**Kick-off: 1/10 radio-controlled 4x4 rock crawler chassis**

Our hobby customers want a ready-to-run truck that picks its way over rocks and roots instead of racing. We need its chassis, complete with drive, wheels, lamps and electronics. The buyer adds a battery and fits our existing scale body. Plan for 5,000 a year.

**Fits.** The body fixes the wheelbase at 313 mm, has two rear mounting holes 99 mm apart, and carries a tilting cab. The battery is a 7.4 V pack of up to 135 x 50 x 40 mm. Owners swap parts, so it must accept 1.9 inch tyres, wheels with 12 mm hexes, 540-size motors and standard-size steering servos.

**Targets**
- No more than 290 mm wide over the tyres, wheels straight.
- Up to 3.1 kg without battery and body, which together add 1 kg.
- At least 48 mm of clearance under the middle of each axle.
- Two speed ranges, chosen from the transmitter: at most 1.4 m/s at full throttle in the slow one, at least 2.2 m/s in the fast one.
- Climbs a 45 degree rock slope, laden, in the slow range.
- Steers at least 35 degrees each way.
- Stands with one wheel on an 80 mm rock and the other three on the ground.
- The driver chooses, while driving, whether an axle's two wheels may turn at different speeds or must turn together.
- A wheel jammed at full throttle must not break the drive. It happens on every outing.
- Lives in mud, grit and splashing water.

**Money and means.** Aim for a factory cost of 190 euros. We are a model-car maker. Our presses take mouldings up to 300 mm long, and we assemble by hand with screwdrivers and small hand presses. We have no welding.

**Design reasoning**

## What the trail loads amount to

At the brief's limits the laden truck weighs 4.1 kg, or 40 N. On a 45 degree slope it needs 40 x 0.71 x 0.059 m = 1.7 N m at the wheels, on the 118 mm tyres I choose. A jam loads the drive far more, so jams size the shafts and slopes size the gearing.

## Clearance decides the axles

The differential's case has a radius of 18.3 mm. A straight axle on these tyres would leave 59 - 18.3 = 40.7 mm under it, and reaching 48 mm would take 133 mm tyres, with larger arches and more torque. I use portal axles instead. A 15/18-tooth pair at each wheel lifts the axle by 13.2 mm, which gives 53.9 mm, and its 1.2 reduction spares the shafts inboard.

The portals must not widen the truck. If they stood wholly inboard of the tyres, the width would be 294 mm. They reach into the rims, so it is 262 mm.

## A screwed frame that dips in the middle

A one-piece moulded tub would be 462 mm long, beyond our presses, and a welded frame is ruled out. Two pressed steel channels, 14 x 6 x 1.2 mm, are joined by screwed nylon members. The whole laden weight at mid-span on one rail gives 40 x 313 / 4 / 107 mm³, about 30 MPa.

The rails drop 28 mm between the axles, so the transfer case sits low on a skid plate 76 mm above the ground. The battery lies above it. The space under it holds the transfer case and the shafts to both axles, with no room for a 36 mm motor can. The motor therefore goes over the front axle, where its weight also helps on climbs.

## Two ranges from one brushed motor

The 540 motor turns at 13,000 rpm. Its 14/56 pinion and spur, a 16/32 or 24/24 pair, the 20/28/36 transfer gears, 8/30 bevels and the portals give 64.8 or 32.4 to 1. That makes 1.24 and 2.48 m/s unloaded. Both gearbox pairs stay in mesh, and a dog ring picks one over 5 mm of travel. A direct 20/36 transfer pair would span only 16.8 mm of the 28.8 mm between its shafts, so an idler bridges them.

The slope asks for about 0.04 N m at the motor if 70% of the torque arrives, against an estimated 0.18 N m stalled. The drive's continuous rating is 0.35 x 4.5 = 1.6 N m at the wheels, so a 45 degree climb is a burst and not a cruise.

## Jams end at a slipping clutch

Two phenolic pads on steel discs, pressed with 34.5 N at a radius of 9.1 mm, slip at 2 x 34.5 x 0.4 x 0.0091 = 0.25 N m. Their spring, of 0.9 mm wire with one and a half working turns, has 15.7 N/mm and is pressed in by 2.2 mm. One jammed wheel then takes at most 0.25 x 16.2 = 4.05 N m. A weak section is the 5 mm stub axle at its 2.1 mm cross hole: 4,050 / 15.8 mm³ = 256 MPa in shear, without the hole's notch effect, which must be added. Hence hardened 42CrMo4. The portal pinion's teeth carry 3,375 / 6 = 560 N, about 370 MPa at the root, for which the sintered grade must be chosen.

## Axles that are free or tied

A solid spool would be cheaper but scrubs in every tight turn. Each differential therefore has a dog collar that a spring pushes into the carrier and a cable pulls out by 3 mm. Servos on the axles would sit in the mud, so both lock servos ride on the right side box. At 0.06 N m on a 6.5 mm horn, each pulls 9 N against a spring estimated at under 3 N. The shift servo is of the same type. All three have spring savers, because dogs must sometimes wait to line up or to be unloaded.

## Steering and wheel travel

Twisting both front tyres on rock takes 20 N x 0.030 m = 0.6 N m at the kingpins. Through a 24 mm horn and 30 mm arms that is 0.48 N m, against the servo's working 0.7 and peak 2 N m. A 54 degree horn swing turns the wheels by about 39 degrees one way and 42 the other, and stops act at 43.

The front axle has three links and a Panhard bar. The bar and the drag link both lean about 15 degrees, so they swing alike and the wheels hardly steer as the axle rises. The rear has four links, whose upper pair converges and holds the axle sideways without a bar.

The shocks have 25 mm of stroke and stand 108 mm apart at the axle, so each axle rolls 13 degrees. Between two axles that is 26 degrees, or 216 x sin 26 = 95 mm at one wheel.

## What each family is made of

- **Cases, axle housings, towers and rims:** PA6-GF30, injection moulded. Machined aluminium would weigh twice as much and need every bearing seat cut, which the cost aim rules out at this volume. Most walls have 0.6 or 1 degree of draft, and bearing seats none.
- **Axle tubes:** 13 mm outside. The full weight on one wheel gives 40 x 58 / 170 mm³ = 14 MPa beside the shock's ear.
- **Fenders and side boxes:** moulded ABS, drawn so that cores can leave downward.
- **Gearbox pinions, transfer and portal gears:** pressed from powder, sintered and hardened, so they keep one section or simple steps.
- **Bevels, motor pinion, gears with dog windows, dogs, forks and carriers:** metal injection moulded in 16MnCr5 and case-hardened. Machining these forms would cost too much.
- **Shafts and links:** mostly made from bar, while the ball-ended drive shafts are metal injection moulded. Shafts of the transfer case and axles are ground where bearings sit.
- **Shared tools:** one shock tower serves four places, and one rim all four wheels.

## Bought parts and wiring

Motor, servos, receiver, controller, sealed bearings, rod ends and screws are bought. The transmitter isn't in the model yet and has to be chosen. The pack feeds a 60 A controller through a T-plug, and the controller's 6 V regulator feeds the receiver, servos and lamps. Controller and receiver sit in pockets of the front fenders, high on the truck. The leads to the servos, the controller and the tail lamps leave the receiver in a tied bundle, and those for the left side cross over the motor. The lock cables hang in slack loops so that the axles can move.

## Assembly and service

Axles, gearbox, transfer case and shocks are built on the bench. The units are screwed one by one to the left rail, and the right rail closes the frame. Axles, links, shocks and steering rods follow, then the bodywork and electronics, and last the wheels. The frame has screws of its own, so the chassis can also roll without its bodywork. A slot in the gearbox shroud, under a cover with one screw, lets a 7 mm spanner reach the clutch nut. Slots in the motor plate take pinions of 10 to 18 teeth. The tyre beads are clamped by screws, so owners can change tyres.

## Check against the brief

- **Body, battery and spares:** met, except for wheels. Wheelbase 313 mm, pegs 99 mm apart, cab posts on the side boxes, a bay 50.4 mm wide and 153 mm long, and the four standard interfaces. Other wheels need over 44.2 mm free inside for the portals; common makes have to be measured. Longer 550 motors do not fit.
- **Width:** met, 262 mm of 290.
- **Mass:** to be weighed against the 3.1 kg allowed. The budget of 2.6 kg is missed; summed pieces come nearer 2.8, to which it must be raised.
- **Load of 1 kg:** met, but it uses 9.8 / (4 x 0.3 N/mm) = 8 mm of the 15 mm of upward travel.
- **Axle clearance:** met, 53.9 mm.
- **Slow range:** met at 7.4 V, 1.24 m/s unloaded against 1.4; a freshly charged 8.4 V pack gives 1.41 unloaded, and less under load. **Fast range:** 2.48 m/s unloaded; to be tested under load.
- **45 degree climb:** to be tested for grip and motor heat. Its 1.7 N m exceed the rated 1.6, so the time the motor can bear it must be worked out.
- **Steering:** met, about 39 degrees in the worse direction against 35.
- **80 mm rock:** met by geometry, 95 mm. The tyre lugs then pass the front fenders by an estimated 1.5 mm, to be tested.
- **Free or tied wheels:** not shown until the cable's friction is added to the spring's 3 N and set against the servo's 9 N, and with one limit: a lock wound up under load stays in until its wheel is unloaded.
- **Jammed wheel:** not shown yet, to be tested. The slipping clutch turns about 0.25 N m x 220 rad/s = 55 W into heat beside an acetal spur; if a sum of its warming shows that too hot, the spur's material must change. The clutch caps the torque, but the bevel-pinion and portal bearings still exceed their static rating. Larger ones would cost clearance and room in the rims. At the wheel's outer bearing, half the tooth force and the tyre's 69 N on its overhang make 281 + 69 x 21 / 11 = 410 N, against a rating of about 280 N. A bearing that stands still, as in a jam, and need not run quietly may take twice its rating, here 560 N. The bevel pinion's inner bearing takes 277 x 17.9 / 12 = 410 N, against a rating of about 340 N. This sets the clutch spring: one of 49 N would slip at 0.36 N m and put 590 N on the wheel's bearing. The slip of 0.25 N m stays well above the 0.04 x 4 = 0.16 N m that the climb needs, but leaves less torque for ledges.
- **Mud and water:** to be tested. Bearings are sealed and the greased gear cases closed. An open spanner slot would let grit reach the spur gear and clutch, so it has a removable cover; gaps of about 0.3 mm remain round it, which fine grit and water can pass, so it needs a gasket. A hole in the motor plate in front of the clutch nut would do the same, so the plate has a milled recess there, whose floor clears the turning shaft's tip by 0.5 mm. Servos, receiver and controller have no stated water protection; splashproof types must be specified. The front mud flaps are thin and may yield at about 17 N on the tip; their roots must be thickened.
- **Press length and no welding:** met; the longest moulding is the bumper, under 240 mm.
- **Cost:** not costed; the 190 euros aren't shown until pieces, tools and labour are priced. Moulded cases, near-net gears and shared tools serve it.

design.py (build123d, millimetres) builds the pieces and their assembly, and ends with product, the parts list, where each made piece names the folder of its shop programs. Its other words: bodies: what moves as one, the first standing still; joins: how the copies of a body hold; joints: a tree, each at 0 in the pose drawn; loops: pins that close a linkage; couples: gears, screws, belts and cables; rolls: how it runs on the floor; springs: their two ends; cables: drawn only; order: each copy with the way it comes from, and how far; show: about six seconds of the product at work; along: threaded on before the wire is fixed; yearly: how many are made in a year; spec: the ratings, loads, sizes and flows of such a product; drives: what moves each axis; tools: tool points with their payload. Part 1 of 4:

FILE: design.py
"""X points to the truck's left, y to its rear, z up. Pieces of the frame have the chassis datum as their origin
(on the floor, midway between the axles); those of axles, portals, wheels and shocks have their own."""

from contextlib import contextmanager
from math import acos, asin, atan, atan2, copysign, cos, degrees, dist, hypot, pi, prod, radians, sin, sqrt, tan

from build123d import *


# ---------------------------------------------------------------- shop sizes
DRAFT, SEAT_DRAFT = 1, 0.6  # degrees: on mouldings, and on their faces that something bears on
EDGE = 0.3  # lead-in chamfer of shafts
PLAY, HARD_PLAY = 0.05, 0.1  # running clearance, and that of pieces which are hardened as moulded
MOULD_PLAY, END_PLAY = 0.2, 0.15  # round a rod in a moulded bore, and on each side of a gear in its moulded case
CLEAR = {2: 2.2, 2.5: 2.7, 3: 3.2}  # clearance holes
PILOT = {2: 1.6, 2.5: 2.0, 3: 2.4}  # holes in plastic, in which the screws form their thread
PEG, PEG_L, PEG_PLAY, PEG_BOSS = 2.4, 2, 0.02, 5.2  # two moulded dowels line up the halves of each gear case, and the screws draw them home
PITCH = {2: 0.4, 2.5: 0.45, 3: 0.5, 4: 0.7}
LEFT, RIGHT = 1, -1
SIDES = {LEFT: "left", RIGHT: "right"}

# ---------------------------------------------------------------- wheels
WHEELBASE, TRACK = 313, 216
TYRE_R, TYRE_W, LUGS = 59, 46, 26
RIM_SEAT, RIM_LIP, RIM_W = 48.3, 56, 32  # 1.9 inch rim
BEAD_IN, BEAD_OUT, BEAD_SQUEEZE = 12, 14, 0.3  # the bead is clamped between these, from the wheel's middle, and gives so much a side
RIM_SPLIT, SPOKES, RIM_BOLT_R = -1, 6, 19.5
HEX, HEX_W, HEX_FACE, RIM_WEB = 12, 6, 1, 3  # 12 mm wheel hex; its outer face from the wheel's middle

# ---------------------------------------------------------------- frame
RAIL_X, RAIL_T, RAIL_H, RAIL_FLANGE, RAIL_R = 37, 1.2, 14, 6, 2.4  # outer face, channel section, inner radius
RAIL_IN = RAIL_X - RAIL_T
RAIL_HIGH, RAIL_LOW, RAIL_BEND = 128, 100, 30
RAIL_LINE = [(-238, RAIL_HIGH), (-106, RAIL_HIGH), (-62, RAIL_LOW), (28, RAIL_LOW), (78, RAIL_HIGH), (224, RAIL_HIGH)]
LUG, RAIL_PEG = 6.6, 3.1  # what reaches into the rail's channel, and into its holes
CROSS_Y, CROSS_DEPTH, CROSS_SCREW = (-230.5, 217), 14, 3.5
POST_X, POST, SLEEVE_TOP = 22, 6, 5.5  # bumper posts
SKID_Z, SKID_TOP, SKID_T, CHEEK_X, CHEEK_T = 76, 104, 2.5, 24.5, 4
SKID_SCREWS_Y, BOX_SCREWS_Y = (-18, 6), (-6, 18)  # into the skid plate: its own screws, and those of the side boxes
BRIDGE_Y, BRIDGE_DEPTH, BRIDGE_BAR, TRAY_SCREW_X = (-46, 56), 7, 4.4, (12, 18)
BRIDGE_SCREWS_Y, SHELF_Z, SHELF_T, SHELF_REACH = (-38.5, 48.5), 5.6, 3, 12  # the bridges' own screws; the beam over the upper links' forks, from their pivots
TOWER_Y, TOWER_SCREW, TOWER_T, TOWER_H, TOWER_BOSS = (-135.5, 143.5), 12, 2.6, 56, 10
TOWER_EYE, TOWER_HOLES = 47, (-13, -6.5, 6.5, 13)  # shock holes above the rail, and along it
BRACE_X, BRACE_T, BRACE_W, MOUNT_SCREW, SPOT_FACE = 36.3, 2.5, 11, (20, 2), 0.5
BODY_POST_X, BODY_POST_TOP, MOUNT_T = 49.5, 27.5, 4.5
BRACKET_Y = (168, 180, 189)  # screws of the Panhard brackets, ahead of and behind the middle; the rear bracket stays unused
TRAY_Z, TRAY_FLOOR, TRAY_TOP, TRAY_X, TRAY_Y = 135, 2, 147, 27.2, (-86, 71.5)  # bay for a 135 x 50 x 40 battery
TRAY_SLOT_X, STRAP_X, STRAP_Y, STRAP_W, STRAP_TOP, STRAP_T = 22.5, 26.1, -2, 19, 162, 1.2  # the strap rises inside the walls, clear of the bay

# ---------------------------------------------------------------- bodywork
SKIN = 1.6
FRONT_ARCH, FRONT_ARCH_R, FRONT_FENDER_X = (-165, 91), 81, 121
REAR_ARCH, REAR_ARCH_R, REAR_FENDER_X = (165, 85), 73, 123
FRONT_LIP, REAR_LIP = 5, 3.5
FLAP, FLAP_Z, FLAP_X = ((-100, 138), (-76, 107)), 86, (67.5, 108)  # the front arch runs out in a mud flap, behind the tyre's swing at full lock and bump
DECK_Z, DECK_X, DECK_Y = 151, 72, (-217, -163)  # the pocket in each front fender
FENDER_GAP, REAR_FENDER_SCREWS, HEAD_ROOM = 0.04, (117, BRACKET_Y[1]), 3.4  # the bodywork is notched round the heads of the frame's screws
BOX_Z, BOX_WALL, BOX_TAB, TOOLBOX_TOP, TANK_TOP, TOOLBOX_X, TANK_X = 112, 1.8, 2.4, 142.5, 148, 89.5, 94
BOX_GUSSETS = [(-23, 55), (-12, 73), (12, 73), (24, 73)]  # each at y, and out to x
CAB_POST, FUEL_CAP, TANK_STRAPS = (83.5, -55), (89, -8), (0, 39)
BUMPER_Y, BUMPER_Z = -261.5, (118.5, 142)
LAMP, LAMP_SIZE, LAMP_SCREW, LAMP_FLOOR, LENS_DEPTH, BOARD_T = (72, 130.3), (33, 14.5), 13.2, -254.5, 3.6, 1
LAMP_PADS, LAMP_LEDS = 1.8, 6  # from the lamp's middle
WING = ((92, -259), (117, -241))  # the bumper's swept end, seen from above
MARKER_X, MARKER_Z, MARKER_H = (99, 107), 133.5, 2.6
BAR_X, BAR_Y, BAR_Z, BAR_PANEL = 91, (238, 251), (121, 138), (46, 87)

# ---------------------------------------------------------------- shafts, bearings and gears
SHAFT, FLAT, DRIVE_PIN = 5, 1.8, 2  # the flat is measured from the axis
SMALL_BEARING, PORTAL_BEARING, PINION_BEARING, LARGE_BEARING, BEARING_W = (5, 10), (5, 11), (5, 13), (10, 15), 4  # MR105, MR115, 695 and 6700
BEARING_BOSS, PORTAL_BOSS, BEARING_FLOOR, SHAFT_WAY, COLLAR = 13.2, 14, 1.2, 7.6, 6.6
PRESSURE_ANGLE, BACKLASH, BEVEL_PRESSURE_ANGLE, BEVEL_BACKLASH = 20, 0.06, 22.5, 0.08
FINE, COARSE = 0.6, 0.8  # modules
MOTOR_TEETH, LOW_TEETH, HIGH_TEETH, TRANSFER_TEETH, PORTAL_TEETH = (14, 56), (16, 32), (24, 24), (20, 28, 36), (15, 18)
CROWN_MODULE, CROWN_TEETH, CROWN_SHIFT = 1, (8, 30), 0.3
DIFF_MODULE, DIFF_TEETH, DIFF_SHIFT = 0.7, (10, 16), 0.2
GEAR_W, TRANSFER_W, PORTAL_W, THRUST_BOSS = 6, 8, 6.7, (8, 0.2)

# ---------------------------------------------------------------- gearbox and transfer case: axes as (x, z)
INPUT = (10, 124)
MOTOR_LEAN, OUTPUT_DROP = 12, 8  # degrees from upright and from level
MOTOR_CENTRES, BOX_CENTRES = FINE * sum(MOTOR_TEETH) / 2, COARSE * sum(LOW_TEETH) / 2
MOTOR = (INPUT[0] - MOTOR_CENTRES * sin(radians(MOTOR_LEAN)), INPUT[1] + MOTOR_CENTRES * cos(radians(MOTOR_LEAN)))
OUTPUT = (INPUT[0] - BOX_CENTRES * cos(radians(OUTPUT_DROP)), INPUT[1] - BOX_CENTRES * sin(radians(OUTPUT_DROP)))
FORK_REACH, FORK_ROD, SHIFT_TRAVEL = 17, 4, 5
SHIFT_ROD = (OUTPUT[0] - FORK_REACH, OUTPUT[1])
MOTOR_Y, PLATE_T, MOTOR_SCREW, MOTOR_ADJUST = -138.5, 2, 12.5, 1.2  # 540 motor face; slots for pinions of 10 to 18 teeth
# The longer 550 and 560 motors have the same face, but no room behind the steering servo here
MOTOR_SHAFT, MOTOR_FLAT, PINION_Y, PINION_HUB, PINION_L, PINION_BORE = 3.175, 1.3, -133.5, 5.8, 11.3, 3.2
PLATE_SCREW_R, PLATE_SCREW_ANGLES, SPANNER_WAY = 21.6, (41, 172, 222), 290
NUT_ROOM, NUT_FLOOR, SLOT_COVER_T = 10, 0.6, 1.2  # the motor plate's recess for the slipper's nut, and what is left under it; the cover of the spanner's slot
SPUR_Y, SPUR_W, SLIPPER_D, SLIPPER_PAD, SLIPPER_DISC, SLIPPER_SPRING = -127, 4, 22, 0.5, 1, (7.4, 0.9, 3.7)
PAD_FLATS, PAD_BORE, PAD_POCKET = 21, 14.5, 0.7  # the octagonal friction pads lie in pockets of the spur, and stand SLIPPER_PAD proud of it
GEARS_Y, GEARS_SPLIT, DOG_ZONE, CLIP_T = -115.5, -104, 10, 0.6  # from the front bearings' inner face
HIGH_Y = GEARS_Y + 2 * PLAY + GEAR_W + DOG_ZONE
HIGH_W, PINION_SPACER = GEAR_W + CLIP_T + 2 * PLAY, DOG_ZONE / 2 - 2 * PLAY
GEARS_END = HIGH_Y + HIGH_W + MOULD_PLAY
DOG_Y = GEARS_Y + 2 * PLAY + GEAR_W
DOG_D, DOG_W, DOG_GROOVE, DOG_H, DOG_SEAT = 15, 4.95, (10.6, 2.1), 2, (7, 2.7)
GEARBOX_SCREWS, GEARBOX_LUG_Y = [(-19, 136), (17, 136.5), (13, 110), (-16, 105.5)], -92
GEARBOX_PEGS, TRANSFER_PEGS = [(7, 137.8), (-25, 113.3)], [(-17.4, 126.1), (14.5, 94)]
TRANSFER_OUT = (0, 94)
TRANSFER_SCREWS, TRANSFER_FOOT = [(-17.2, 105.5), (15, 103), (3.5, 126.6)], (12.5, 4.5)
TRANSFER_END = TRANSFER_W / 2 + END_PLAY + BEARING_W

# ---------------------------------------------------------------- ball, barrel and pin joints
JOINT_BALL, CUP_D, CUP_BORE, CUP_MOUTH, CUP_FLOOR, CUP_HUB = 7.5, 10.5, 7.6, 2, 4, 13.2  # from the joint's centre
BARREL, BARREL_L, CUP_SCREW, BALL_NECK, BALL_SWING = 4, 6.2, 8, 4, 44
PROP_HEX, SLEEVE_D, PROP_PIN = 4.9, 9, 5
PROP_REACH, PROP_SLEEVE, CENTRE_REACH, CENTRE_SLEEVE = 41, 36, 24, 30  # each half's length from its ball, and the sleeve's
STEER_BALL, STEER_CUP_D, STEER_CUP_BORE, STEER_CUP_FLOOR, STEER_BARREL_L = 9.5, 12.5, 9.6, (4.5, 5), 8.2  # at the kingpins, where one wheel may take 3.4 N m

# ---------------------------------------------------------------- axles: x along the axle, y toward the chassis
PORTAL_DROP = COARSE * sum(PORTAL_TEETH) / 2
AXLE_Z = TYRE_R + PORTAL_DROP
KINGPIN_X, TUBE_D = 78, 13
FRONT_END, REAR_END = KINGPIN_X - 11, KINGPIN_X + 6  # the tubes' ends
SOCKET, SOCKET_D, SOCKET_PLAY = 9, 17.4, 0.04  # C-hubs and rear portal cases sit on the tubes' tapered ends, against a flange
COVER_X, COVER_SCREWS, COVER_SEAT = (-15.5, 32), [(-13.2, 11.5), (-13.2, -11.5), (7.3, 15.2), (20, -10)], 4
COVER_PEGS, COVER_LAP, COVER_COLLAR = [(7.3, -13.6), (27.5, -9.2)], 3, 16.6  # the cover laps over both tubes
AXLE_RIBS, AXLE_RIB_T = (-1.6, 2.8), 2.2  # they carry the tubes' bending past the cover's window
CROWN_BACK, CROWN_BEARING, CARRIER_BEARING, CARRIER_D, CARRIER_SCREW_R = 7.8, 8.5, 10, 20.4, 8.3
SIDE_BACK, SIDE_HUB, SPIDER_BACK, CROSS_ARM = 5, (7.4, 2.5), 6.2, 2
PINION_BEARINGS, NOSE_D, HALF_SHAFT_IN, HALF_SHAFT_LEAD = (17, 29), 17.4, 2.2, 0.7
NOSE = PINION_BEARINGS[1] + BEARING_W
LOCK_X, LOCK_D, LOCK_W, LOCK_GROOVE, LOCK_TRAVEL, LOCK_ROD, LOCK_ROD_Z = 16.4, 11, 4.6, (8, 2.2), 3, 3, 10.5
LOCK_ROD_X, LOCK_SPRING = (11.3, 35), (4.2, 0.35, 9)
EAR_X, SHOCK_EYE, LINK_EYE = (45.6, 50), (10, 12), (13, -8)
TOP_EAR, TOP_EYE, PANHARD_EYE, PANHARD_BOSS = 2.2, (6, 24), (-44, 20), 9
# portals, from the kingpin outward
PORTAL_FACE, PORTAL_GEARS, PORTAL_SPLIT, PORTAL_PLATE = 6, 11, 18, 1.6
PORTAL_SCREWS = [(9.6, 2.5), (-9.6, 2.5), (10.6, -16.5), (-10.6, -16.5)]
PORTAL_PEGS = [(10.4, -7), (-10.4, -7)]
KNUCKLE_LUG, KINGPIN_BOSS, HUB_ARM, HUB_BACK, STEERING_ARM = (8.3, 12.8), 6.7, (12.95, 16.95), 4.5, 30
KNUCKLE_LUG_END = 12.5  # beyond it, the portal lies inside the rim
STEERING_LOCK, STOP_LAND = 43, (1.5, 9)  # so far each way, the lower lug lands on the C-hub's back, between these distances from its middle
WHEEL_X = TRACK / 2 - KINGPIN_X
HEX_PIN_X = WHEEL_X + HEX_FACE - HEX_W + 1.6

# ---------------------------------------------------------------- links and shocks
BALL, BALL_L, ROD_END, LINK_D, STUD, STUD_RELIEF = 5.8, 8, 15, 5, 8, (2.3, 1.2)  # 5.8 mm pivot balls on M3 screws
LOWER_PIVOT, PANHARD_PIVOT = (41, 85), (29, 112.5)
SHOCK_HOLE = (TOWER_HOLES[0], TOWER_HOLES[1])  # the tower holes in use, front and rear
SHOCK_OPEN, SHOCK_STROKE, BUMP_STOP = 101.2, 25, 5  # eye to eye; each axle travels 25 and rolls 13 degrees each way, and its tyres clear the fenders at any steering angle
SHOCK_D, SHOCK_BORE, SHOCK_ROD, SHOCK_PITCH, EYE_RACE = 12, 9.6, 3, 0.75, 7.5
# levels under the upper eye
CAP_FLOOR, BODY_TOP, CAP_END, BODY_THREAD = -7.5, -8.8, -13.8, -26
BODY_FLOOR, GLAND_TOP, PLUG_TOP, PLUG_NOSE, BODY_END = -39.5, -41, -45.2, -46.6, -52.2
SPRING_SEAT, PISTON_T, COLLAR_T, SHOCK_SPRING = 2, 2, 3.5, (15, 1, 54)
PISTON_Z = SHOCK_OPEN + BODY_FLOOR + CLIP_T + PLAY  # above the lower eye

# ---------------------------------------------------------------- servos and electronics
SERVO, SERVO_HOLES, STEERING_HORN, HORN_FACE = (10.1, -205.5, 135.3), (49.5, 10), 24, 18.6  # standard 40 x 20 servo: its axis and ears
SERVO_EAR = 2.5
MICRO_HOLES, MICRO_HORN, MICRO_PIN = (-19.2, 8.6), 6.5, (14.3, 18.5)  # micro servo, from its axis
SHIFT_SERVO = (SHIFT_ROD[0] + MICRO_HORN, -154, 140)
LOCK_SERVO_X, LOCK_SERVOS = -54.6, [(9.1, 135.9), (19.7, 123.4)]  # (y, z) for the front and the rear lock
LOCK_STOPS, LOCK_CABLE_X, STOP_T = (-7, 33), -39, 3.4
FERRULE_L, FERRULE_HEAD, SHEATH_SEAT = 7.5, 4.5, 0.5  # from the ferrule's shoulder
CONTROLLER, CONTROLLER_SIZE = (56, -187), (29, 30, 19.5)
RECEIVER, RECEIVER_SIZE, TAPE = (-51, -189), (22, 34, 13), {"Speed controller": 1.5, "Receiver": 4}

# ---------------------------------------------------------------- sketches and features
# A sketch lies square to an axis: its coordinates are (y, z) for "X", (x, z) for "Y" and (x, y) for "Z".

SKETCH_PLANES = {"X": (Plane.YZ, 1), "Y": (Plane.XZ, -1), "Z": (Plane.XY, 1)}


def polar(radius, angle, about=(0, 0)):
    return about[0] + radius * cos(radians(angle)), about[1] + radius * sin(radians(angle))


def heading(a, b):
    return degrees(atan2(b[1] - a[1], b[0] - a[0]))


def disc(d, at=(0, 0)):
    return Face(Wire.make_circle(d / 2, Plane((*at, 0))))


def poly(*corners):
    """A polygon. A corner (u, v, r) is rounded with r."""
    flat = [c[:2] for c in corners]
    clockwise = sum(a[0] * b[1] - a[1] * b[0] for a, b in zip(flat, flat[1:] + flat[:1])) < 0
    face = Face(Wire.make_polygon(flat[::-1] if clockwise else flat))
    for u, v, *r in corners:
        if r and r[0]:
            face = face.fillet_2d(r[0], [face.vertices().sort_by_distance((u, v, 0))[0]])
    return face


def rect(u0, v0, u1, v1, r=0):
    return poly((u0, v0, r), (u1, v0, r), (u1, v1, r), (u0, v1, r))


def both_sides(*corners):
    """A polygon that is symmetric about v, from the corners of one side."""
    return poly(*corners, *[(-c[0], *c[1:]) for c in corners[::-1] if c[0]])


def hexagon(across_flats):
    return poly(*[polar(across_flats / sqrt(3), 60 * k) for k in range(6)])


def octagon(across_flats):
    return poly(*[polar(across_flats / 2 / cos(pi / 8), 45 * k) for k in range(8)])


def hull(*circles):
    """The band round circles (d, centre) that are listed anticlockwise."""
    ring = list(zip(circles, circles[1:] + circles[:1]))
    normals = [heading(a, b) - degrees(acos((da - db) / 2 / dist(a, b))) for (da, a), (db, b) in ring]
    edges = []
    for k, ((da, a), (db, b)) in enumerate(ring):
        start, span = normals[k - 1], (normals[k] - normals[k - 1]) % 360
        edges += [Edge.make_three_point_arc(*[polar(da / 2, start + span * f, a) for f in (0, 0.5, 1)]),
                  Edge.make_line(polar(da / 2, normals[k], a), polar(db / 2, normals[k], b))]
    return Face(Wire(edges))


def slot(d, a, b):
    return hull((d, a), (d, b))


def merged(first, *others):
    return first.fuse(*others).clean().faces()[0]


def flatted(d, *flats):
    """A round of diameter d, cut off at v = each of the flats."""
    return disc(d).cut(*[rect(-d, v, d, d if v > 0 else -d) for v in flats]).faces()[0]


def turned(face, angle):
    return face.rotate(Axis.Z, angle)


def prism(outline, a, b, axis="Z", draft=DRAFT):
    """The outline, true at level a, drawn along the axis to level b and narrowing by its draft."""
    plane, sign = SKETCH_PLANES[axis]
    solid = Solid.extrude(outline, (0, 0, sign * (b - a)))
    if draft:
        walls = [f for f in solid.faces() if abs(f.normal_at().Z) < 0.5]
        solid = solid.draft(walls, Plane((0, 0, 0), z_dir=(0, 0, sign * (b - a))), draft)
    return solid.moved(plane.offset(sign * a).location)


def spun(profile, axis="Z", at=(0, 0)):
    """A body of revolution from corners (radius, level) or (radius, level, rounding)."""
    plane, sign = SKETCH_PLANES[axis]
    section = Plane.XZ * poly(*[(c[0], sign * c[1], *c[2:]) for c in profile])
    return Solid.revolve(section, 360, Axis.Z).moved(plane.location * Pos(*at))


def pad(outline, a, b, axis="Z", draft=DRAFT):
    add(prism(outline, a, b, axis, draft))


def pad_both_ways(outline, parting, a, b, axis="Z", draft=DRAFT):
    add([prism(outline, parting, end, axis, draft) for end in (a, b)])


def pocket(outline, mouth, floor, axis="Z", draft=DRAFT):
    add(prism(outline, mouth, floor, axis, draft), mode=Mode.SUBTRACT)


def boss(d, places, a, b, axis="Z", draft=DRAFT):
    add([prism(disc(d, at), a, b, axis, draft) for at in places])


def bore(d, places, a, b, axis="Z", draft=0):
    add([prism(disc(d, at), a, b, axis, draft) for at in places], mode=Mode.SUBTRACT)


def cut(*solids):
    add(list(solids), mode=Mode.SUBTRACT)


def keep(solid):
    add(solid, mode=Mode.INTERSECT)


def plate(outline, lo, hi, across, pull, parting, level, mode=Mode.ADD):
    """A plate from lo to hi along the axis across. It is drafted along the pull, and has its stated thickness at that level."""
    grow = abs(level - parting) * tan(radians(SEAT_DRAFT))
    section = rect(lo - grow, -400, hi + grow, 400)
    if across != "XYZ".replace(pull, "")[0]:
        section = rect(-400, lo - grow, 400, hi + grow)
    slab = prism(section, parting, parting + 45, pull, SEAT_DRAFT) + prism(section, parting, parting - 45, pull, SEAT_DRAFT)
    add(prism(outline, lo - 1, hi + 1, across, 0) & slab, mode=mode)


def lean(height):
    """How far a seat's draft carries it over that height."""
    return height * tan(radians(SEAT_DRAFT))


def bearing_room(d, mouth, floor, axis, at=(0, 0), lead=EDGE):
    """A seat with its lead-in."""
    return spun([(0, mouth), (d / 2 + lead, mouth), (d / 2, mouth + copysign(lead, floor - mouth)), (d / 2, floor), (0, floor)], axis, at)


def pegs(places, face, way, axis, d=PEG, length=PEG_L):
    """Moulded dowels with a lead-in, which stand on a face; way is 1 or -1 along the axis."""
    tip = face + way * length
    add([spun([(0, face), (d / 2, face), (d / 2, tip - way * EDGE), (d / 2 - EDGE, tip), (0, tip)], axis, at) for at in places])


def peg_holes(places, face, way, axis):
    cut(*[bearing_room(PEG + PEG_PLAY, face, face + way * (PEG_L + 0.4), axis, at, 0.15) for at in places])


def countersinks(places, face, into):
    """For M3 countersunk heads on a level face; into is 1 or -1 along z."""
    cut(*[spun([(0, face), (3.1, face), (CLEAR[3] / 2, face + 1.5 * into), (CLEAR[3] / 2, face + 3 * into), (0, face + 3 * into)], at=at) for at in places])


def stepped(*steps, bore=0, edge=EDGE, parted=False):
    """The profile of a shaft from steps (diameter, from, to), with chamfered ends; if it is parted off, the first stays square."""
    corners = [(d / 2, z) for d, z0, z1 in steps for z in (z0, z1)]
    (r0, z0), (r1, z1) = corners[0], corners[-1]
    first = [(r0, z0)] if parted else [(r0 - edge, z0), (r0, z0 + edge)]
    return [(bore / 2, z0), *first, *corners[1:-1], (r1, z1 - edge), (r1 - edge, z1), (bore / 2, z1)]


def flat_on_shaft(z0, z1, height=None, side=1):
    """Mills a flat on the +y (or -y) side of a shaft that lies along z."""
    pocket(rect(-6, side * (height or FLAT), 6, side * 6), z0, z1, draft=0)


def flank(module, teeth, shift=0.0, play=BACKLASH, pressure_angle=PRESSURE_ANGLE, addendum=1.0):
    """Half a tooth of an involute gear: (radius, angle from the tooth's middle) at the root and at three places up to the tip."""
    pitch, pressure = module * teeth / 2, radians(pressure_angle)
    base, root, tip = pitch * cos(pressure), pitch - module * (addendum + 0.25 - shift), pitch + module * (addendum + shift)
    half = (module * (pi / 2 + 2 * shift * tan(pressure)) - play) / 2 / pitch + tan(pressure) - pressure
    angle = lambda r: degrees(half - tan(acos(base / r)) + acos(base / r))
    low = max(base, root + 0.2 * module)
    return [(root, angle(low) + degrees(0.06 * module / root))] + [(r, angle(r)) for r in (low, 0.55 * low + 0.45 * tip, tip)]


def toothed(half_tooth, teeth):
    """The outline of a gear with a tooth on +u."""
    edges = []
    for k in range(teeth):
        mid = 360 / teeth * k
        up, down = ([polar(r, mid + side * a) for r, a in half_tooth] for side in (-1, 1))
        following = polar(half_tooth[0][0], mid + 360 / teeth - half_tooth[0][1])
        edges += [Edge.make_line(up[0], up[1]), Edge.make_three_point_arc(*up[1:]), Edge.make_line(up[3], down[3]),
                  Edge.make_three_point_arc(*down[:0:-1]), Edge.make_line(down[1], down[0]), Edge.make_line(down[0], following)]
    return Face(Wire(edges))


def gear(module, teeth):
    return toothed(flank(module, teeth), teeth)


def bevel_teeth(module, teeth, mate, shift, near, far):
    """Straight bevel teeth whose cones meet at the origin, between the levels near and far on +z. A tooth stands on +x."""
    cone, reach = atan(teeth / mate), module * hypot(teeth, mate) / 2
    back = reach * tan(cone)
    on_back_cone = flank(module, teeth / cos(cone), shift, BEVEL_BACKLASH, BEVEL_PRESSURE_ANGLE, 0.9)
    half_tooth = [(tan(cone + atan((r - back) / reach)), a / cos(cone)) for r, a in on_back_cone]
    return Solid.make_loft([Pos(0, 0, z) * toothed([(slope * z, a) for slope, a in half_tooth], teeth).outer_wire() for z in (near, far)], ruled=True)


def sector(r0, r1, mid, span):
    inner, outer = ([polar(r, mid + span * f) for f in (-0.5, 0, 0.5)] for r in (r0, r1))
    return Face(Wire([Edge.make_three_point_arc(*outer), Edge.make_line(outer[2], inner[2]),
                      Edge.make_three_point_arc(*inner[::-1]), Edge.make_line(inner[0], outer[0])]))


def dogs(r0, r1, span, first=90):
    return [sector(r0, r1, first + 120 * k, span) for k in range(3)]


def shaft_bore(play=PLAY):
    return flatted(SHAFT + play, FLAT + play / 2)


def sliding_bore(start, mouth):
    """For a half shaft, which finds it by the lead-in at its mouth."""
    pocket(shaft_bore(HARD_PLAY), start, mouth, draft=0)
    pocket(shaft_bore(HARD_PLAY + 0.8), mouth, mouth - 0.6, draft=45)


def rail_z(y):
    """The height of the rail's middle."""
    (y0, z0), (y1, z1) = next(run for run in zip(RAIL_LINE, RAIL_LINE[1:]) if y <= run[1][0])
    return z0 + (z1 - z0) * (y - y0) / (y1 - y0)


def handed(part, side):
    """A left-hand piece as it is, or its mirror image for the right."""
    return part if side == LEFT else mirror(part, Plane.YZ)


# ---------------------------------------------------------------- frame

SERVO_SCREWS_Y = (SERVO[1] - 6, SERVO[1] + 6)
SHIFT_MOUNT_Y, SHIFT_PEG_Y = (-BRACKET_Y[0], TOWER_Y[0] - TOWER_SCREW), -160
RAIL_HOLES = sorted([*[y + d for y in CROSS_Y for d in (-CROSS_SCREW, CROSS_SCREW)], *SERVO_SCREWS_Y, SERVO[1], *BRACKET_Y, *[-y for y in BRACKET_Y], SHIFT_PEG_Y,
                     *[y + d for y in TOWER_Y for d in (-TOWER_SCREW, TOWER_SCREW)], GEARBOX_LUG_Y, *BRIDGE_Y, *BRIDGE_SCREWS_Y, *SKID_SCREWS_Y, *BOX_SCREWS_Y, REAR_FENDER_SCREWS[0]])


def rail_form(inset=0, flange=RAIL_FLANGE, past=0):
    """The rail's outer face, or with an inset its inner face, as a solid that reaches inward by the flange."""
    (y0, z0), *corners, (y1, z1) = RAIL_LINE
    with BuildPart() as form:
        with BuildLine(Plane.YZ) as line:
            FilletPolyline((y0 - past, z0), *corners, (y1 + past, z1), radius=RAIL_BEND)
        half, web, radius = RAIL_H / 2 - inset, RAIL_X - inset, RAIL_R + RAIL_T - inset
        section = poly((RAIL_X - flange, z0 - half), (web, z0 - half, radius), (web, z0 + half, radius), (RAIL_X - flange, z0 + half))
        sweep(Plane.XZ.offset(past - y0) * section, line.wire())
    return form.part


def make_rail(side):
    with BuildPart() as rail:
        add(rail_form())
        cut(rail_form(RAIL_T, RAIL_FLANGE + 1, 1))
        bore(CLEAR[3], [(y, rail_z(y)) for y in RAIL_HOLES], RAIL_IN - 1, RAIL_X + 1, "X")
    return handed(rail.part, side)


def make_skid_plate():
    (y, z), floor, outer, top = LOWER_PIVOT, SKID_Z + SKID_T, CHEEK_X + CHEEK_T, SKID_TOP
    lugs = [(v, RAIL_LOW) for v in (*SKID_SCREWS_Y, *BOX_SCREWS_Y)]
    with BuildPart() as skid:
        pad(both_sides((outer - 3, SKID_Z), (outer + lean(floor + 0.5 - z), floor + 0.5), (outer + lean(top - z), top), (CHEEK_X + lean(top - z), top),
                       (CHEEK_X + lean(floor - z), floor, 1.5), (0, floor)), -50, 50, "Y", 0)
        keep(prism(both_sides((y + 1, SKID_Z), (y + 4.7, floor - 0.5), (y + 4.5, z + 4.5, 3), (32, z + 5, 4), (BOX_SCREWS_Y[1] + 5, top, 3)), -40, 40, "X", 0))
        for side in SIDES:
            boss(LUG, lugs, side * (CHEEK_X + 1), side * RAIL_IN, "X", SEAT_DRAFT)
            bore(PILOT[3], lugs, side * RAIL_IN, side * (RAIL_IN - 9), "X")
            bore(CLEAR[3], [(-y, z), (y, z)], side * (CHEEK_X - 1), side * (outer + 1), "X")
            pocket(rect(side * 18 - 1.5, -34, side * 18 + 1.5, 34, 1), SKID_Z, SKID_Z + 0.6, draft=0)  # sliding grooves
        bore(4, [(0, s * (TRANSFER_END + CUP_HUB - CUP_SCREW)) for s in SIDES], SKID_Z, floor)  # for the key to the propeller shafts' set screws
        countersinks([(a * TRANSFER_FOOT[0], b * TRANSFER_FOOT[1]) for a in SIDES for b in SIDES], SKID_Z, 1)
    return skid.part


FORK_GAP = BALL_L + 0.1


def bridge_holes(end):
    """(y, z), with y from the bridge's middle: the upper links' pivot, and its own screws."""
    return [(y - BRIDGE_Y[end], rail_z(y)) for y in (BRIDGE_Y[end], BRIDGE_SCREWS_Y[end])]


def make_bridge(end):
    """Spans the rails under the battery tray. A fork at each foot holds an upper link's screw on both sides, and a flat beam takes the links' pull to both rails."""
    (_, z), own = bridge_holes(end)
    half, bar, screws = BRIDGE_DEPTH / 2, BRIDGE_BAR, [(s * TRAY_SCREW_X[end], 0) for s in SIDES]
    outer, inner, shelf, low, way = CHEEK_X + bar, CHEEK_X - FORK_GAP, z + SHELF_Z, own[1] - 4.2, copysign(1, own[0])
    forks = both_sides((0, shelf + SHELF_T), (outer, shelf + SHELF_T), (outer, low), (CHEEK_X, low), (CHEEK_X, shelf, 0.8), (inner, shelf, 0.8), (inner, z - 4), (inner - bar, z - 4),
                       (inner - bar, shelf, 1.5), (0, shelf))
    with BuildPart() as bridge:
        pad_both_ways(both_sides((0, TRAY_Z), (outer, TRAY_Z, 4), (outer, shelf + 1), (CHEEK_X, shelf + 1), (CHEEK_X, TRAY_Z - bar, 3), (0, TRAY_Z - bar)), 0, -half, half, "Y", SEAT_DRAFT)
        pad_both_ways(forks, 0, -way * half, way * SHELF_REACH, "Y", SEAT_DRAFT)
        boss(LUG, screws, TRAY_Z - 7.5, TRAY_Z - 1, draft=0)
        bore(PILOT[3], screws, TRAY_Z, TRAY_Z - 8)
        for side in SIDES:
            pad(slot(LUG - 0.2, (0, z), own), side * (CHEEK_X + 1), side * RAIL_IN, "X", SEAT_DRAFT)
            bore(CLEAR[3], [(0, z)], side * (inner - bar - 1), side * RAIL_IN, "X")
            bore(PILOT[3], [own], side * RAIL_IN, side * (RAIL_IN - 9), "X")
    return bridge.part


def make_crossmember():
    half, posts = CROSS_DEPTH / 2, [(s * POST_X, 0) for s in SIDES]
    with BuildPart() as member:
        for side in SIDES:
            sleeve = merged(disc(10, (side * POST_X, 0)), rect(side * POST_X, -LUG / 2, side * RAIL_IN, LUG / 2), rect(side * POST_X - 3.2, 0, side * POST_X + 3.2, SLEEVE_TOP))
            pad_both_ways(sleeve, 0, -half, half, "Y", SEAT_DRAFT)
        pad_both_ways(rect(-POST_X, -1.2, POST_X, 1.2), 0, 2 - half, half - 2, "Y")
        pad_both_ways(rect(-POST_X, -4, POST_X, 4), 0, -1.2, 1.2, "Y", 0)
        bore(POST + 0.2, posts, -half, half, "Y")
        bore(CLEAR[3], posts, 0, 6)
        for side in SIDES:
            bore(PILOT[3], [(-CROSS_SCREW, 0), (CROSS_SCREW, 0)], side * RAIL_IN, side * (RAIL_IN - 8), "X")
    return member.part


def make_shock_tower():
    """x from the rail's outer face, z from its middle."""
    holes, sill = [(y, TOWER_EYE) for y in TOWER_HOLES], RAIL_H / 2 + 0.1
    shoulders = [(19, 12, 6), (14, 34, 12), (18.5, TOWER_EYE + 2, 4), (7, TOWER_H, 3)]
    with BuildPart() as tower:
        pad(both_sides((19, -6, 3), *shoulders), 0, TOWER_T, "X", 0)
        pad(both_sides((19, sill), *shoulders), 0, -4, "X")
        pocket(both_sides((16.8, sill + 2, 1), (11.8, 34, 12), (13, TOWER_EYE - 4, 1)), -4, 0, "X")
        for side in SIDES:
            pocket(poly((side * 3, TOWER_EYE + 2.8), (side * 13.5, TOWER_EYE + 2.8), (side * 6.4, TOWER_H - 1.8), (side * 3, TOWER_H - 1.8)), -4, 0, "X")
        pad(slot(6.4, holes[0], holes[-1]), TOWER_T, TOWER_BOSS, "X")
        pocket(slot(3, (-1.8, TOWER_EYE), (1.8, TOWER_EYE)), TOWER_BOSS, 0, "X")
        bore(PILOT[3], holes, TOWER_BOSS, -4, "X", SEAT_DRAFT)
        bore(CLEAR[3], [(-TOWER_SCREW, 0), (TOWER_SCREW, 0)], 0, TOWER_T, "X")
        bore(PILOT[3], [(BRACE_X - RAIL_X, 0)], TOWER_H, TOWER_H - 6.5)
    return tower.part


def make_tower_brace():
    """z from the towers' tops."""
    half = BRACE_W / 2
    windows = [slot(6, (s * 25.6, 0), (s * 27.6, 0)) for s in SIDES] + [rect(x - 2.6, y - 1.5, x + 2.6, y + 1.5, 0.8) for x in (-14, -7, 0, 7, 14) for y in (-2.3, 2.3)]
    with BuildPart() as brace:
        pad_both_ways(rect(-32.5, -half, 32.5, half, 2), 0, -3, 5.5, draft=SEAT_DRAFT)
        pad(slot(8.6, (-BRACE_X, 0), (BRACE_X, 0)), 0, BRACE_T, draft=0)
        cut(*[prism(window, end, 0) for window in windows for end in (5.5, -3)])
        bore(CLEAR[3], [(-BRACE_X, 0), (BRACE_X, 0)], 0, BRACE_T)
        bore(6, [(-BRACE_X, 0), (BRACE_X, 0)], BRACE_T, BRACE_T - SPOT_FACE)
        bore(PILOT[3], [(s * MOUNT_SCREW[0], MOUNT_SCREW[1]) for s in SIDES], half, half - 8, "Y")
    return brace.part


def make_body_mount():
    """y from its own middle, z from the towers' tops."""
    half, top = MOUNT_T / 2, BODY_POST_TOP
    with BuildPart() as mount:
        pad_both_ways(both_sides((26, -2, 2), (30, 7, 2), (BODY_POST_X + 2.5, 7, 2), (BODY_POST_X + 2.5, 14), (26, 14, 2), (22, 16, 2)), 0, -half, half, "Y", 0)
        for x in range(-18, 19, 9):
            pocket(rect(x - 2.2, 9, x + 2.2, 13.4, 0.5), half, -half, "Y")
        for side in SIDES:
            add(spun([(0, 11), (3, 11.2), (3, top - 9.2), (7, top - 8.4), (7, top - 6.6), (2.3, top - 6), (2.3, top, 1.7), (0, top)], at=(side * BODY_POST_X, 0)))
        bore(1.4, [(s * BODY_POST_X, top - 3.6) for s in SIDES], -3, 3, "Y")  # for the body clips
        bore(CLEAR[3], [(s * MOUNT_SCREW[0], MOUNT_SCREW[1]) for s in SIDES], -half, half, "Y")
        bore(6, [(s * MOUNT_SCREW[0], MOUNT_SCREW[1]) for s in SIDES], half, half - SPOT_FACE, "Y")
    return mount.part


def make_servo_mount():
    """y from the servo's middle."""
    top, lugs = SERVO[2] - SERVO_EAR, [(y - SERVO[1], RAIL_HIGH) for y in SERVO_SCREWS_Y]
    with BuildPart() as mount:
        pad_both_ways(rect(20.8, -9.8, RAIL_X - RAIL_FLANGE - 0.4, 9.8, 1.5), RAIL_HIGH, RAIL_HIGH - LUG / 2 - 0.5, top)
        pocket(rect(22.4, -2, 29, 2, 1), RAIL_HIGH - LUG / 2 - 0.5, top - 2)
        boss(LUG, lugs, 29, RAIL_IN, "X", 0)
        pad(rect(lugs[0][0], RAIL_HIGH - 1.8, lugs[1][0], RAIL_HIGH + 1.8), 29.5, RAIL_IN, "X", 0)
        pegs([(0, RAIL_HIGH)], RAIL_IN, 1, "X", RAIL_PEG, RAIL_T - 0.1)
        bore(PILOT[3], lugs, RAIL_IN, RAIL_IN - 8, "X")
        bore(PILOT[3], [(SERVO_HOLES[0] / 2, s * SERVO_HOLES[1] / 2) for s in SIDES], top, top - 9)
    return mount.part


PANHARD_Y = -WHEELBASE / 2 - PANHARD_BOSS - BALL_L / 2
BRACKET_FACE, BRACKET_T = PANHARD_Y - BALL_L / 2, 4


def bracket_hollows():
    """Between the screws, from the rail's side."""
    return [prism(rect(2.8 - front, RAIL_HIGH - 1.7, -2.8 - rear, RAIL_HIGH + 1.7, 0.6), RAIL_IN + 1, 28.2, "X") for rear, front in zip(BRACKET_Y, BRACKET_Y[1:])]


def make_panhard_bracket():
    (x, z), mid, inner = PANHARD_PIVOT, BRACKET_FACE - BRACKET_T / 2, RAIL_X - RAIL_FLANGE - 0.4
    with BuildPart() as bracket:
        pad_both_ways(rect(27, RAIL_HIGH - LUG / 2, RAIL_IN, RAIL_HIGH + LUG / 2), mid, -BRACKET_Y[2] - 3.5, -BRACKET_Y[0] + 3.5, "Y", SEAT_DRAFT)
        pad_both_ways(poly((25.5, RAIL_HIGH + 3, 2), (inner, RAIL_HIGH + 3), (inner, z + 7.8), (x + 7, z + 7.8, 1), (x + 3, z - 4.5, 4), (x - 7, z - 4.5, 4)),
                      mid, mid - BRACKET_T / 2, BRACKET_FACE, "Y", 0)
        cut(*bracket_hollows())
        bore(CLEAR[3], [PANHARD_PIVOT], mid - BRACKET_T, BRACKET_FACE, "Y")
        bore(PILOT[3], [(-y, RAIL_HIGH) for y in BRACKET_Y], RAIL_IN, RAIL_IN - 8, "X")
    return bracket.part


def make_shift_servo_mount():
    x, y, top = SHIFT_SERVO[0], SHIFT_SERVO[1], SHIFT_SERVO[2] - SERVO_EAR
    (front, rear), outer, low = [y + d for d in MICRO_HOLES], RAIL_FLANGE + 0.4 - RAIL_X, RAIL_HIGH
    with BuildPart() as mount:
        pad(rect(outer, front - 3.2, x + 2.8, rear + 3, 1.2), low, top)
        pocket(rect(x - 6.5, front + 2.1, x + 8, rear - 2.1), top, low)
        boss(LUG, [(v, RAIL_HIGH) for v in SHIFT_MOUNT_Y], -RAIL_IN, outer + 1.2, "X", 0)
        boss(5, [(SHIFT_PEG_Y, RAIL_HIGH)], -RAIL_IN, outer + 1.2, "X", 0)
        pegs([(SHIFT_PEG_Y, RAIL_HIGH)], -RAIL_IN, -1, "X", RAIL_PEG, RAIL_T - 0.1)
        bore(PILOT[3], [(v, RAIL_HIGH) for v in SHIFT_MOUNT_Y], -RAIL_IN, 8 - RAIL_IN, "X")
        bore(PILOT[2], [(x, front), (x, rear)], top, top - 6.5)
    return mount.part


TRAY_SCREWS = [(s * x, y) for x, y in zip(TRAY_SCREW_X, BRIDGE_Y) for s in SIDES]


def make_battery_tray():
    (front, rear), floor = TRAY_Y, TRAY_Z + TRAY_FLOOR
    with BuildPart() as tray:
        pad(rect(-TRAY_X, front, TRAY_X, rear, 2.5), TRAY_TOP, TRAY_Z)
        pad(rect(-STRAP_X - 3.1, STRAP_Y - STRAP_W / 2 - 2.8, STRAP_X + 3.1, STRAP_Y + STRAP_W / 2 + 2.8, 1.5), TRAY_TOP, TRAY_Z)  # the walls step out round the strap
        pocket(rect(1.8 - TRAY_X, front + 1.8, TRAY_X - 1.8, rear - 1.8, 1), TRAY_TOP, floor)
        pocket(rect(-22, front - 1, 22, front + 3), TRAY_TOP, floor + 4.5)  # the battery's lead leaves here
        pocket(rect(-8, -32, 8, 34, 1.5), floor, floor - 0.5, draft=0)
        for side in SIDES:
            pocket(rect(side * (STRAP_X - 1.7), STRAP_Y - STRAP_W / 2 - 1, side * (STRAP_X + 1.3), STRAP_Y + STRAP_W / 2 + 1, 0.6), TRAY_TOP, TRAY_Z)
            for y in (-60, 44):
                pocket(rect(side * TRAY_SLOT_X - 1.3, y - 8, side * TRAY_SLOT_X + 1.3, y + 8, 0.6), floor, TRAY_Z, draft=0)
            pad(rect(side * (TRAY_X - 0.5), -70, side * (TRAY_X + 2), -65), TRAY_TOP, floor + 2)  # lug for a cable tie
        for x, y in ((-13, -12), (13, -12), (0, -72)):
            pocket(rect(x - 1.3, y - 8, x + 1.3, y + 8, 0.6), floor, TRAY_Z, draft=0)
        bore(3.2, [(0, BRIDGE_Y[1] + 5)], floor, TRAY_Z)
        countersinks(TRAY_SCREWS, floor, -1)
    return tray.part


# ---------------------------------------------------------------- bodywork

def arch(centre, radius, outer, deep, w):
    """A wheel arch as a solid drum; with a wall w, the room under its skin, which is open inside the lip."""
    lip = [(radius - deep, outer - w), (radius - deep, outer + 5), (0, outer + 5)] if w > 0 else [(radius - deep, outer), (0, outer)]
    return spun([(0, 30), (radius - w, 30), (radius - w, outer - 1.3 - w, 2.2 - max(w, 0)), *lip], "X", centre)


def inner_wall(w):
    """All that lies outboard of a fender's wall against the rail."""
    x = RAIL_X + FENDER_GAP + w
    return prism(poly((x + lean(-48), RAIL_HIGH - 48), (140, 80), (140, 200), (x + lean(72), RAIL_HIGH + 72)), -300, 300, "Y", 0)


def arch_rib(centre, radius, x0, x1, y0, y1, high=0.9):
    band = spun([(radius - 0.6, x0), (radius + high, x0 + 1.6), (radius + high, x1 - 1.6), (radius - 0.6, x1)], "X", centre)
    return band & prism(rect(x0 - 3, y0, x1 + 3, y1), centre[1], 200, draft=DRAFT)


def opening(outline):
    """Through a fender from above; the core forms it, so it widens downward."""
    pocket(outline, 175, 80, draft=-SEAT_DRAFT)


def head_notch(front, rear, z):
    """In a wall against the rail, from below, over the heads of the frame's screws from front to rear."""
    pocket(rect(RAIL_X - 1, front - HEAD_ROOM, RAIL_X + 3, rear + HEAD_ROOM), z + HEAD_ROOM, z - 10, draft=-DRAFT)


def spare_gussets(ys, low, high):
    """Leaves gussets standing in the room under a fender, from its wall beside the screws up to its skin"""
    for y in ys:
        plate(poly((RAIL_X, low), (RAIL_X + 4, low), (RAIL_X + 22, high), (RAIL_X, high)), y - 0.6, y + 0.6, "Y", "Z", high, low, Mode.SUBTRACT)


FRONT_FENDER_SCREWS, FENDER_SEAT = (SERVO_SCREWS_Y[0], -BRACKET_Y[0]), FENDER_GAP + SKIN + 0.02


def front_fender_body(w):
    (front, rear), (top_y, top_z), (knee_y, knee_z) = DECK_Y, *FLAP
    with BuildPart() as solid:
        add(arch(FRONT_ARCH, FRONT_ARCH_R, FRONT_FENDER_X, FRONT_LIP, w))
        pad(poly((-150, top_z), (top_y - 1.27 * w, top_z), (knee_y - 1.05 * w, knee_z - 0.3 * w, 15 - w), (knee_y + 1.7 - w, FLAP_Z - 6), (-150, FLAP_Z - 6)), 30, FRONT_FENDER_X - 3.8, "X", 0)
        pad(rect(20, rear - 3 + w, 75.5 - w, -129.6 - w, 3.6 - w), 95, 173.2 - w)  # the tub round the shock
        pad(rect(20, -240 + w, 67 - w, -200, 4 - w), 95, 135.5 - w)  # the ledge behind the bumper
        pocket(rect(10, front - 0.5 - w, DECK_X + 0.5 + w, rear + 0.5 + w, 3 + w), 180, DECK_Z - w)
        pocket(rect(10, -260, 70.5 + w, -224.5 + w, 3 + w), 170, 135.6 - w)
        keep(inner_wall(w))
        if w:
            spare_gussets((front + 0.5, rear + 0.5), 122.5, DECK_Z)
            web = poly((rear - 5, DECK_Z + 1), (-123, DECK_Z + 5), (-123, 173), (rear - 5, 173))  # carries the pocket's wall on past the tub, and with it the flap
            plate(web, DECK_X + 0.6, DECK_X + 2, "X", "Z", 173, DECK_Z, Mode.SUBTRACT)
        else:
            add([arch_rib(FRONT_ARCH, FRONT_ARCH_R, 83, 92, -226, -102), arch_rib(FRONT_ARCH, FRONT_ARCH_R, 99, 117.5, -240, -92, 1.1)])
    return solid.part


def make_front_fender(side):
    past_tower = RAIL_X + TOWER_BOSS + 1
    with BuildPart() as fender:
        add(front_fender_body(0))
        cut(front_fender_body(SKIN))
        keep(prism(poly((-260, 129), (-222, 129), (-219, 121.5), (-157, 121.5), (-150, FLAP_Z), (-70, FLAP_Z), (-70, 200), (-260, 200)), 0, 140, "X", 0))
        opening(poly((20, -157.5), (56, -157.5), (61, -153, 3), (61, -137, 3), (past_tower, -137), (past_tower, -121), (76.5, -121, 4), (76.5, -100), (FLAP_X[0], -78), (FLAP_X[0], -70), (20, -70)))
        opening(poly((FRONT_FENDER_X + 3, -100), (FRONT_FENDER_X - 2, -100), (FLAP_X[1], -70), (FRONT_FENDER_X + 3, -70)))  # the flap's outer edge draws in toward its tip
        head_notch(SERVO_SCREWS_Y[1], -BRACKET_Y[1], RAIL_HIGH)
        pocket(rect(20, -250, 66, -222.6), 120, 133.9)
        boss(9, [(50, -233.5)], 134.5, 137, draft=0)  # the eye for the cab's front peg
        bore(4.6, [(50, -233.5)], 137, 133)
        bore(CLEAR[3], [(y, RAIL_HIGH) for y in FRONT_FENDER_SCREWS], RAIL_X - 1, RAIL_X + 3, "X")
    return handed(fender.part, side)


SKIRT_TOP, SKIRT_Y, REAR_GUSSETS = 123.5, (184, 224), (175, 186, 203)


def rear_fender_body(w):
    step = poly((99.6 + w, 90), (100.2 + w, 133.3 - w, 3 - w), (124, 144.4 - 1.1 * w), (124, 90))
    with BuildPart() as solid:
        add(arch(REAR_ARCH, REAR_ARCH_R, REAR_FENDER_X, REAR_LIP, w))
        pad(rect(20, 121 + w, 75 - w, 159 - w, 3.6 - w), 95, 161.5 - w)  # the tub round the shock
        add(prism(step, 20, 80, "X", 0) & prism(rect(10, 80, 73.5 - w, 140), 80, 150))
        keep(inner_wall(w))
        if w:
            spare_gussets(REAR_GUSSETS, SKIRT_TOP + 1, 158)
    return solid.part


def rear_skirt():
    """The inner wall goes on under the rail, behind the axle."""
    front, rear = SKIRT_Y
    outline = poly((front, SKIRT_TOP + 1), (front + 3, 105, 3), (rear - 14, 97), (rear - 0.5, 97), (rear, SKIRT_TOP), (205, SKIRT_TOP), (205, SKIRT_TOP + 1))
    return prism(outline, 30, 45, "X", 0) & (inner_wall(0) - inner_wall(SKIN))


def make_rear_fender(side):
    with BuildPart() as fender:
        add(rear_fender_body(0))
        add(prism(slot(8, (53, 110), (65, 110)), 125, 150) & prism(poly((100, 120), (100, 134.4), (120, 143.7), (120, 120)), 40, 80, "X", 0))
        cut(rear_fender_body(SKIN))
        plate(poly((RAIL_X + 1, 160.5), (54, 160.5), (47, 171, 2), (RAIL_X + 1.3, 171, 2)), 122.3, 123.7, "Y", "Z", 160, 165)  # the cheek in front of the tower
        add([arch_rib(REAR_ARCH, REAR_ARCH_R, x0, x1, 95, 235, 0.8) for x0, x1 in ((77, 84.2), (82.4, 90))])
        add(arch_rib(REAR_ARCH, REAR_ARCH_R, 104, 119.5, 85, 245))
        add(arch_rib(REAR_ARCH, REAR_ARCH_R, 76, 107, 85, 96, 0.65))  # closes the sunk panel between the ribs
        keep(prism(rect(80, 97, 250, 200), 0, 140, "X", 0))
        pocket(rect(20, 80, 68.3, 250), 90, SKIRT_TOP)
        opening(poly((20, 124.2), (57, 124.2), (62.5, 128, 3), (62.5, 152, 3), (46.5, 152), (46.5, 163.5), (20, 163.5)))
        opening(poly((20, 206), (66, 206, 4), (68.5, 250), (20, 250)))
        add(rear_skirt())
        head_notch(BRACKET_Y[0] - 4, BRACKET_Y[0], RAIL_HIGH)
        pocket(slot(3.6, (53, 110), (65, 110)), 150, 133.5)
        bore(CLEAR[3], [(y, RAIL_HIGH) for y in REAR_FENDER_SCREWS], RAIL_X - 1, RAIL_X + 3, "X")
    return handed(fender.part, side)


def side_box_body(w):
    with BuildPart() as solid:
        low = BOX_Z - w
        pad(rect(51 + w, -74.5 + w, TOOLBOX_X + 0.3 - w, -24.3 - w, 1.2), low, TOOLBOX_TOP - w)
        pad(rect(54 + w, -30, 84 - w, -17), low, TOOLBOX_TOP - 3 - w)
        pad(poly((53.5 + w, -21 + w), (TANK_X + 0.3 - w, -21 + w, 2.6 - w), (TANK_X + 0.3 - w, 57.5 - w, 2.6 - w), (47.5 + w, 57.5 - w), (47.5 + w, 43 + w),
                 (72 + w, 43 + w), (72 + w, -13.5 - w), (53.5 + w, -13.5 - w)), low, TANK_TOP - w)
    return solid.part

def make_side_box(side):
    """A tool box and a fuel tank on one floor. The right one carries the lock servos."""
    floor, tab = BOX_Z + BOX_WALL, [(y, RAIL_LOW) for y in BOX_SCREWS_Y]
    with BuildPart() as box:
        add(side_box_body(0))
        pad(poly((RAIL_X + 0.1, -34), (76, -34), (76, 50), (RAIL_X + 4, 50), (RAIL_X + 4, 44.5), (RAIL_X + 0.1, 44.5)), BOX_Z, floor, draft=0)
        pad(rect(RAIL_X, -26, RAIL_X + BOX_TAB, 42), BOX_Z + 1, RAIL_LOW - 6, draft=SEAT_DRAFT)
        for y, reach in BOX_GUSSETS:
            plate(poly((RAIL_X + 1, RAIL_LOW - 5), (RAIL_X + 3, RAIL_LOW - 5), (reach, BOX_Z - 1.5), (reach, BOX_Z + 0.5), (RAIL_X + 1, BOX_Z + 0.5)), y - BOX_WALL / 2, y + BOX_WALL / 2, "Y", "Z", BOX_Z, BOX_Z)
        add([prism(rect(72.5, y - 1.2, TANK_X + 1, y + 1.2), BOX_Z, TANK_TOP + 0.7) for y in TANK_STRAPS])
        add([prism(rect(TANK_X - 1, y - 1.6, TANK_X + 2, y + 1.6), BOX_Z, BOX_Z + 2, draft=0) for y in TANK_STRAPS])
        pad(rect(TANK_X - 1, 4, TANK_X + 0.7, 35), BOX_Z, TANK_TOP - 6)
        pad(poly((51.8, -73.7), (TOOLBOX_X - 0.5, -73.7), (TOOLBOX_X - 0.5, -44), (77, -44), (77, -63), (51.8, -63)), TOOLBOX_TOP - 1, TOOLBOX_TOP + 0.6, draft=0)
        plate(poly((-73, BOX_Z), (-79.4, BOX_Z), (-78.8, TOOLBOX_TOP), (-73, TOOLBOX_TOP)), 76.5, 78.3, "X", "Z", BOX_Z, TOOLBOX_TOP)  # splash wall, which ends at the mud flap
        cut(side_box_body(BOX_WALL))
        for z in (121, 128, 135):  # the drawers' seams
            face = TOOLBOX_X + 0.3 - (z - BOX_Z) * tan(radians(DRAFT))
            pocket(rect(-69, z - 0.5, -29, z + 0.5), face + 1, face - 0.2, "X", 0)
        for y in (-69, -29):  # and their ends
            pocket(rect(y - 0.4, 120.3, y + 0.4, 135.7), face + 1, face - 0.25, "X", 0)
        for y in SKID_SCREWS_Y:
            head_notch(y, y, RAIL_LOW)
        bore(CLEAR[3], tab, RAIL_X - 1, RAIL_X + 3, "X")
        bore(CLEAR[3], [CAB_POST], TOOLBOX_TOP + 1, TOOLBOX_TOP - 3)
        pocket(rect(CAB_POST[0] - 3.1, CAB_POST[1] - 5.6, CAB_POST[0] + 3.1, CAB_POST[1] + 5.6), TOOLBOX_TOP + 1, TOOLBOX_TOP, draft=0)
        bore(4.1, [FUEL_CAP], TANK_TOP + 1, TANK_TOP - 3)
        if side == RIGHT:
            (y, high), (_, low), x = *LOCK_SERVOS, -LOCK_SERVO_X
            for hole in (y - d for d in MICRO_HOLES):
                pad(rect(x, hole - 2.5, x + 7, hole + 2.5), BOX_Z, high + 4, draft=SEAT_DRAFT)
                bore(PILOT[2], [(hole, high), (hole, low)], x, x + 7, "X")
            for stop, (_, z), away in zip(LOCK_STOPS, LOCK_SERVOS, (-1, 1)):
                u, v = -LOCK_CABLE_X, z + MICRO_HORN
                plate(both_sides((4.2, BOX_Z), (3.8, v + 3.8)).moved(Pos(u, 0)), stop - STOP_T / 2, stop + STOP_T / 2, "Y", "Z", BOX_Z, v)
                plate(poly((stop, BOX_Z + 1), (stop + away * 9, BOX_Z + 1), (stop + away * 2.5, v - 5), (stop, v - 5)), u - 0.8, u + 0.8, "X", "Z", BOX_Z, v - 5)  # buttress
                bore(4.2, [(u, v)], stop - STOP_T, stop + STOP_T, "Y")
    return handed(box.part, side)


def make_cab_post():
    """The cab tips on these; y and z from the middle of its foot."""
    with BuildPart() as post:
        pad_both_ways(poly((-5.5, 0), (5.5, 0), (4.5, 5, 2), (9.5, 14, 2), (6.5, 18.5, 2), (2, 17, 2), (-5.5, 3, 2)), 0, -3, 3, "X", 0)
        for side in SIDES:
            boss(4, [(6, 15)], 0, side * 6.5, "X")
            pocket(poly((-0.5, 8), (3.2, 8), (5.2, 11.8), (1.6, 11.8)), side * 3, side * 1, "X", 0)
        bore(PILOT[3], [(0, 0)], 0, 7)
    return post.part


def make_fuel_cap():
    with BuildPart() as cap:
        add(spun([(0, -3), (1.7, -3), (2, -2.6), (2, 0), (2.8, 0), (2.8, 2.6), (4.5, 2.6), (4.4, 4.8, 0.6), (0, 4.8)]))
        for k in range(6):
            bore(1.8, [polar(4.9, 60 * k + 30)], 2.6, 4.8)
        bore(2, [(0, 0)], -3, 2.5)
    return cap.part


def bumper_posts(root, sleeve):
    """Two posts from the level root to a crossmember's sleeves."""
    way, posts = (1 if sleeve > root else -1), [(s * POST_X, RAIL_HIGH) for s in SIDES]
    shoulder = sleeve - way * CROSS_DEPTH / 2
    boss(POST + 0.1 + 2 * lean(abs(shoulder - root)), posts, root, sleeve + way * (CROSS_DEPTH / 2 - 1), "Y", SEAT_DRAFT)
    add([prism(rect(x - u, z - v, x + u, z + v), root, shoulder, "Y", SEAT_DRAFT) for x, z in posts for u, v in ((4.4, 1), (1, 4.4))])  # ribs, which bear on the sleeve
    bore(PILOT[3], [(s * POST_X, sleeve) for s in SIDES], RAIL_HIGH + 4, RAIL_HIGH - 4)


def bumper_body(w):
    (x0, y0), (x1, y1), (low, high) = *WING, BUMPER_Z
    back = [(x1 - 0.5 - w, -230), (0, -230)] if w else [(x1 - 1.5, y1 + 3), (x1 - 5, y1 + 3), (x0 - 4, -250.5), (0, -251.5)]
    above = both_sides((0, BUMPER_Y + w), (46.5, BUMPER_Y + w), (47, BUMPER_Y + 0.7 + w), (x0 - 0.4 * w, y0 + w), (x1 - 1.3 * w, y1 + 0.3 * w), *back)
    ahead = both_sides((x0 - 0.2 * w, low - 0.2 + w), (x1 + 2 - w, low + 13 + 0.6 * w), (x1 + 2 - w, high + 0.4 - w))
    plan = prism(above, low - 5, high + 5, draft=0)
    if not w:  # the lower flange deepens toward the posts
        plan += prism(both_sides((0, -253), (80, -253), (40, -243), (0, -243)), low - 5, low + 4, draft=0)
    return plan & prism(ahead, -236, BUMPER_Y - 1, "Y")


def marker_window(side):
    return rect(side * MARKER_X[0], MARKER_Z - MARKER_H / 2, side * MARKER_X[1], MARKER_Z + MARKER_H / 2)
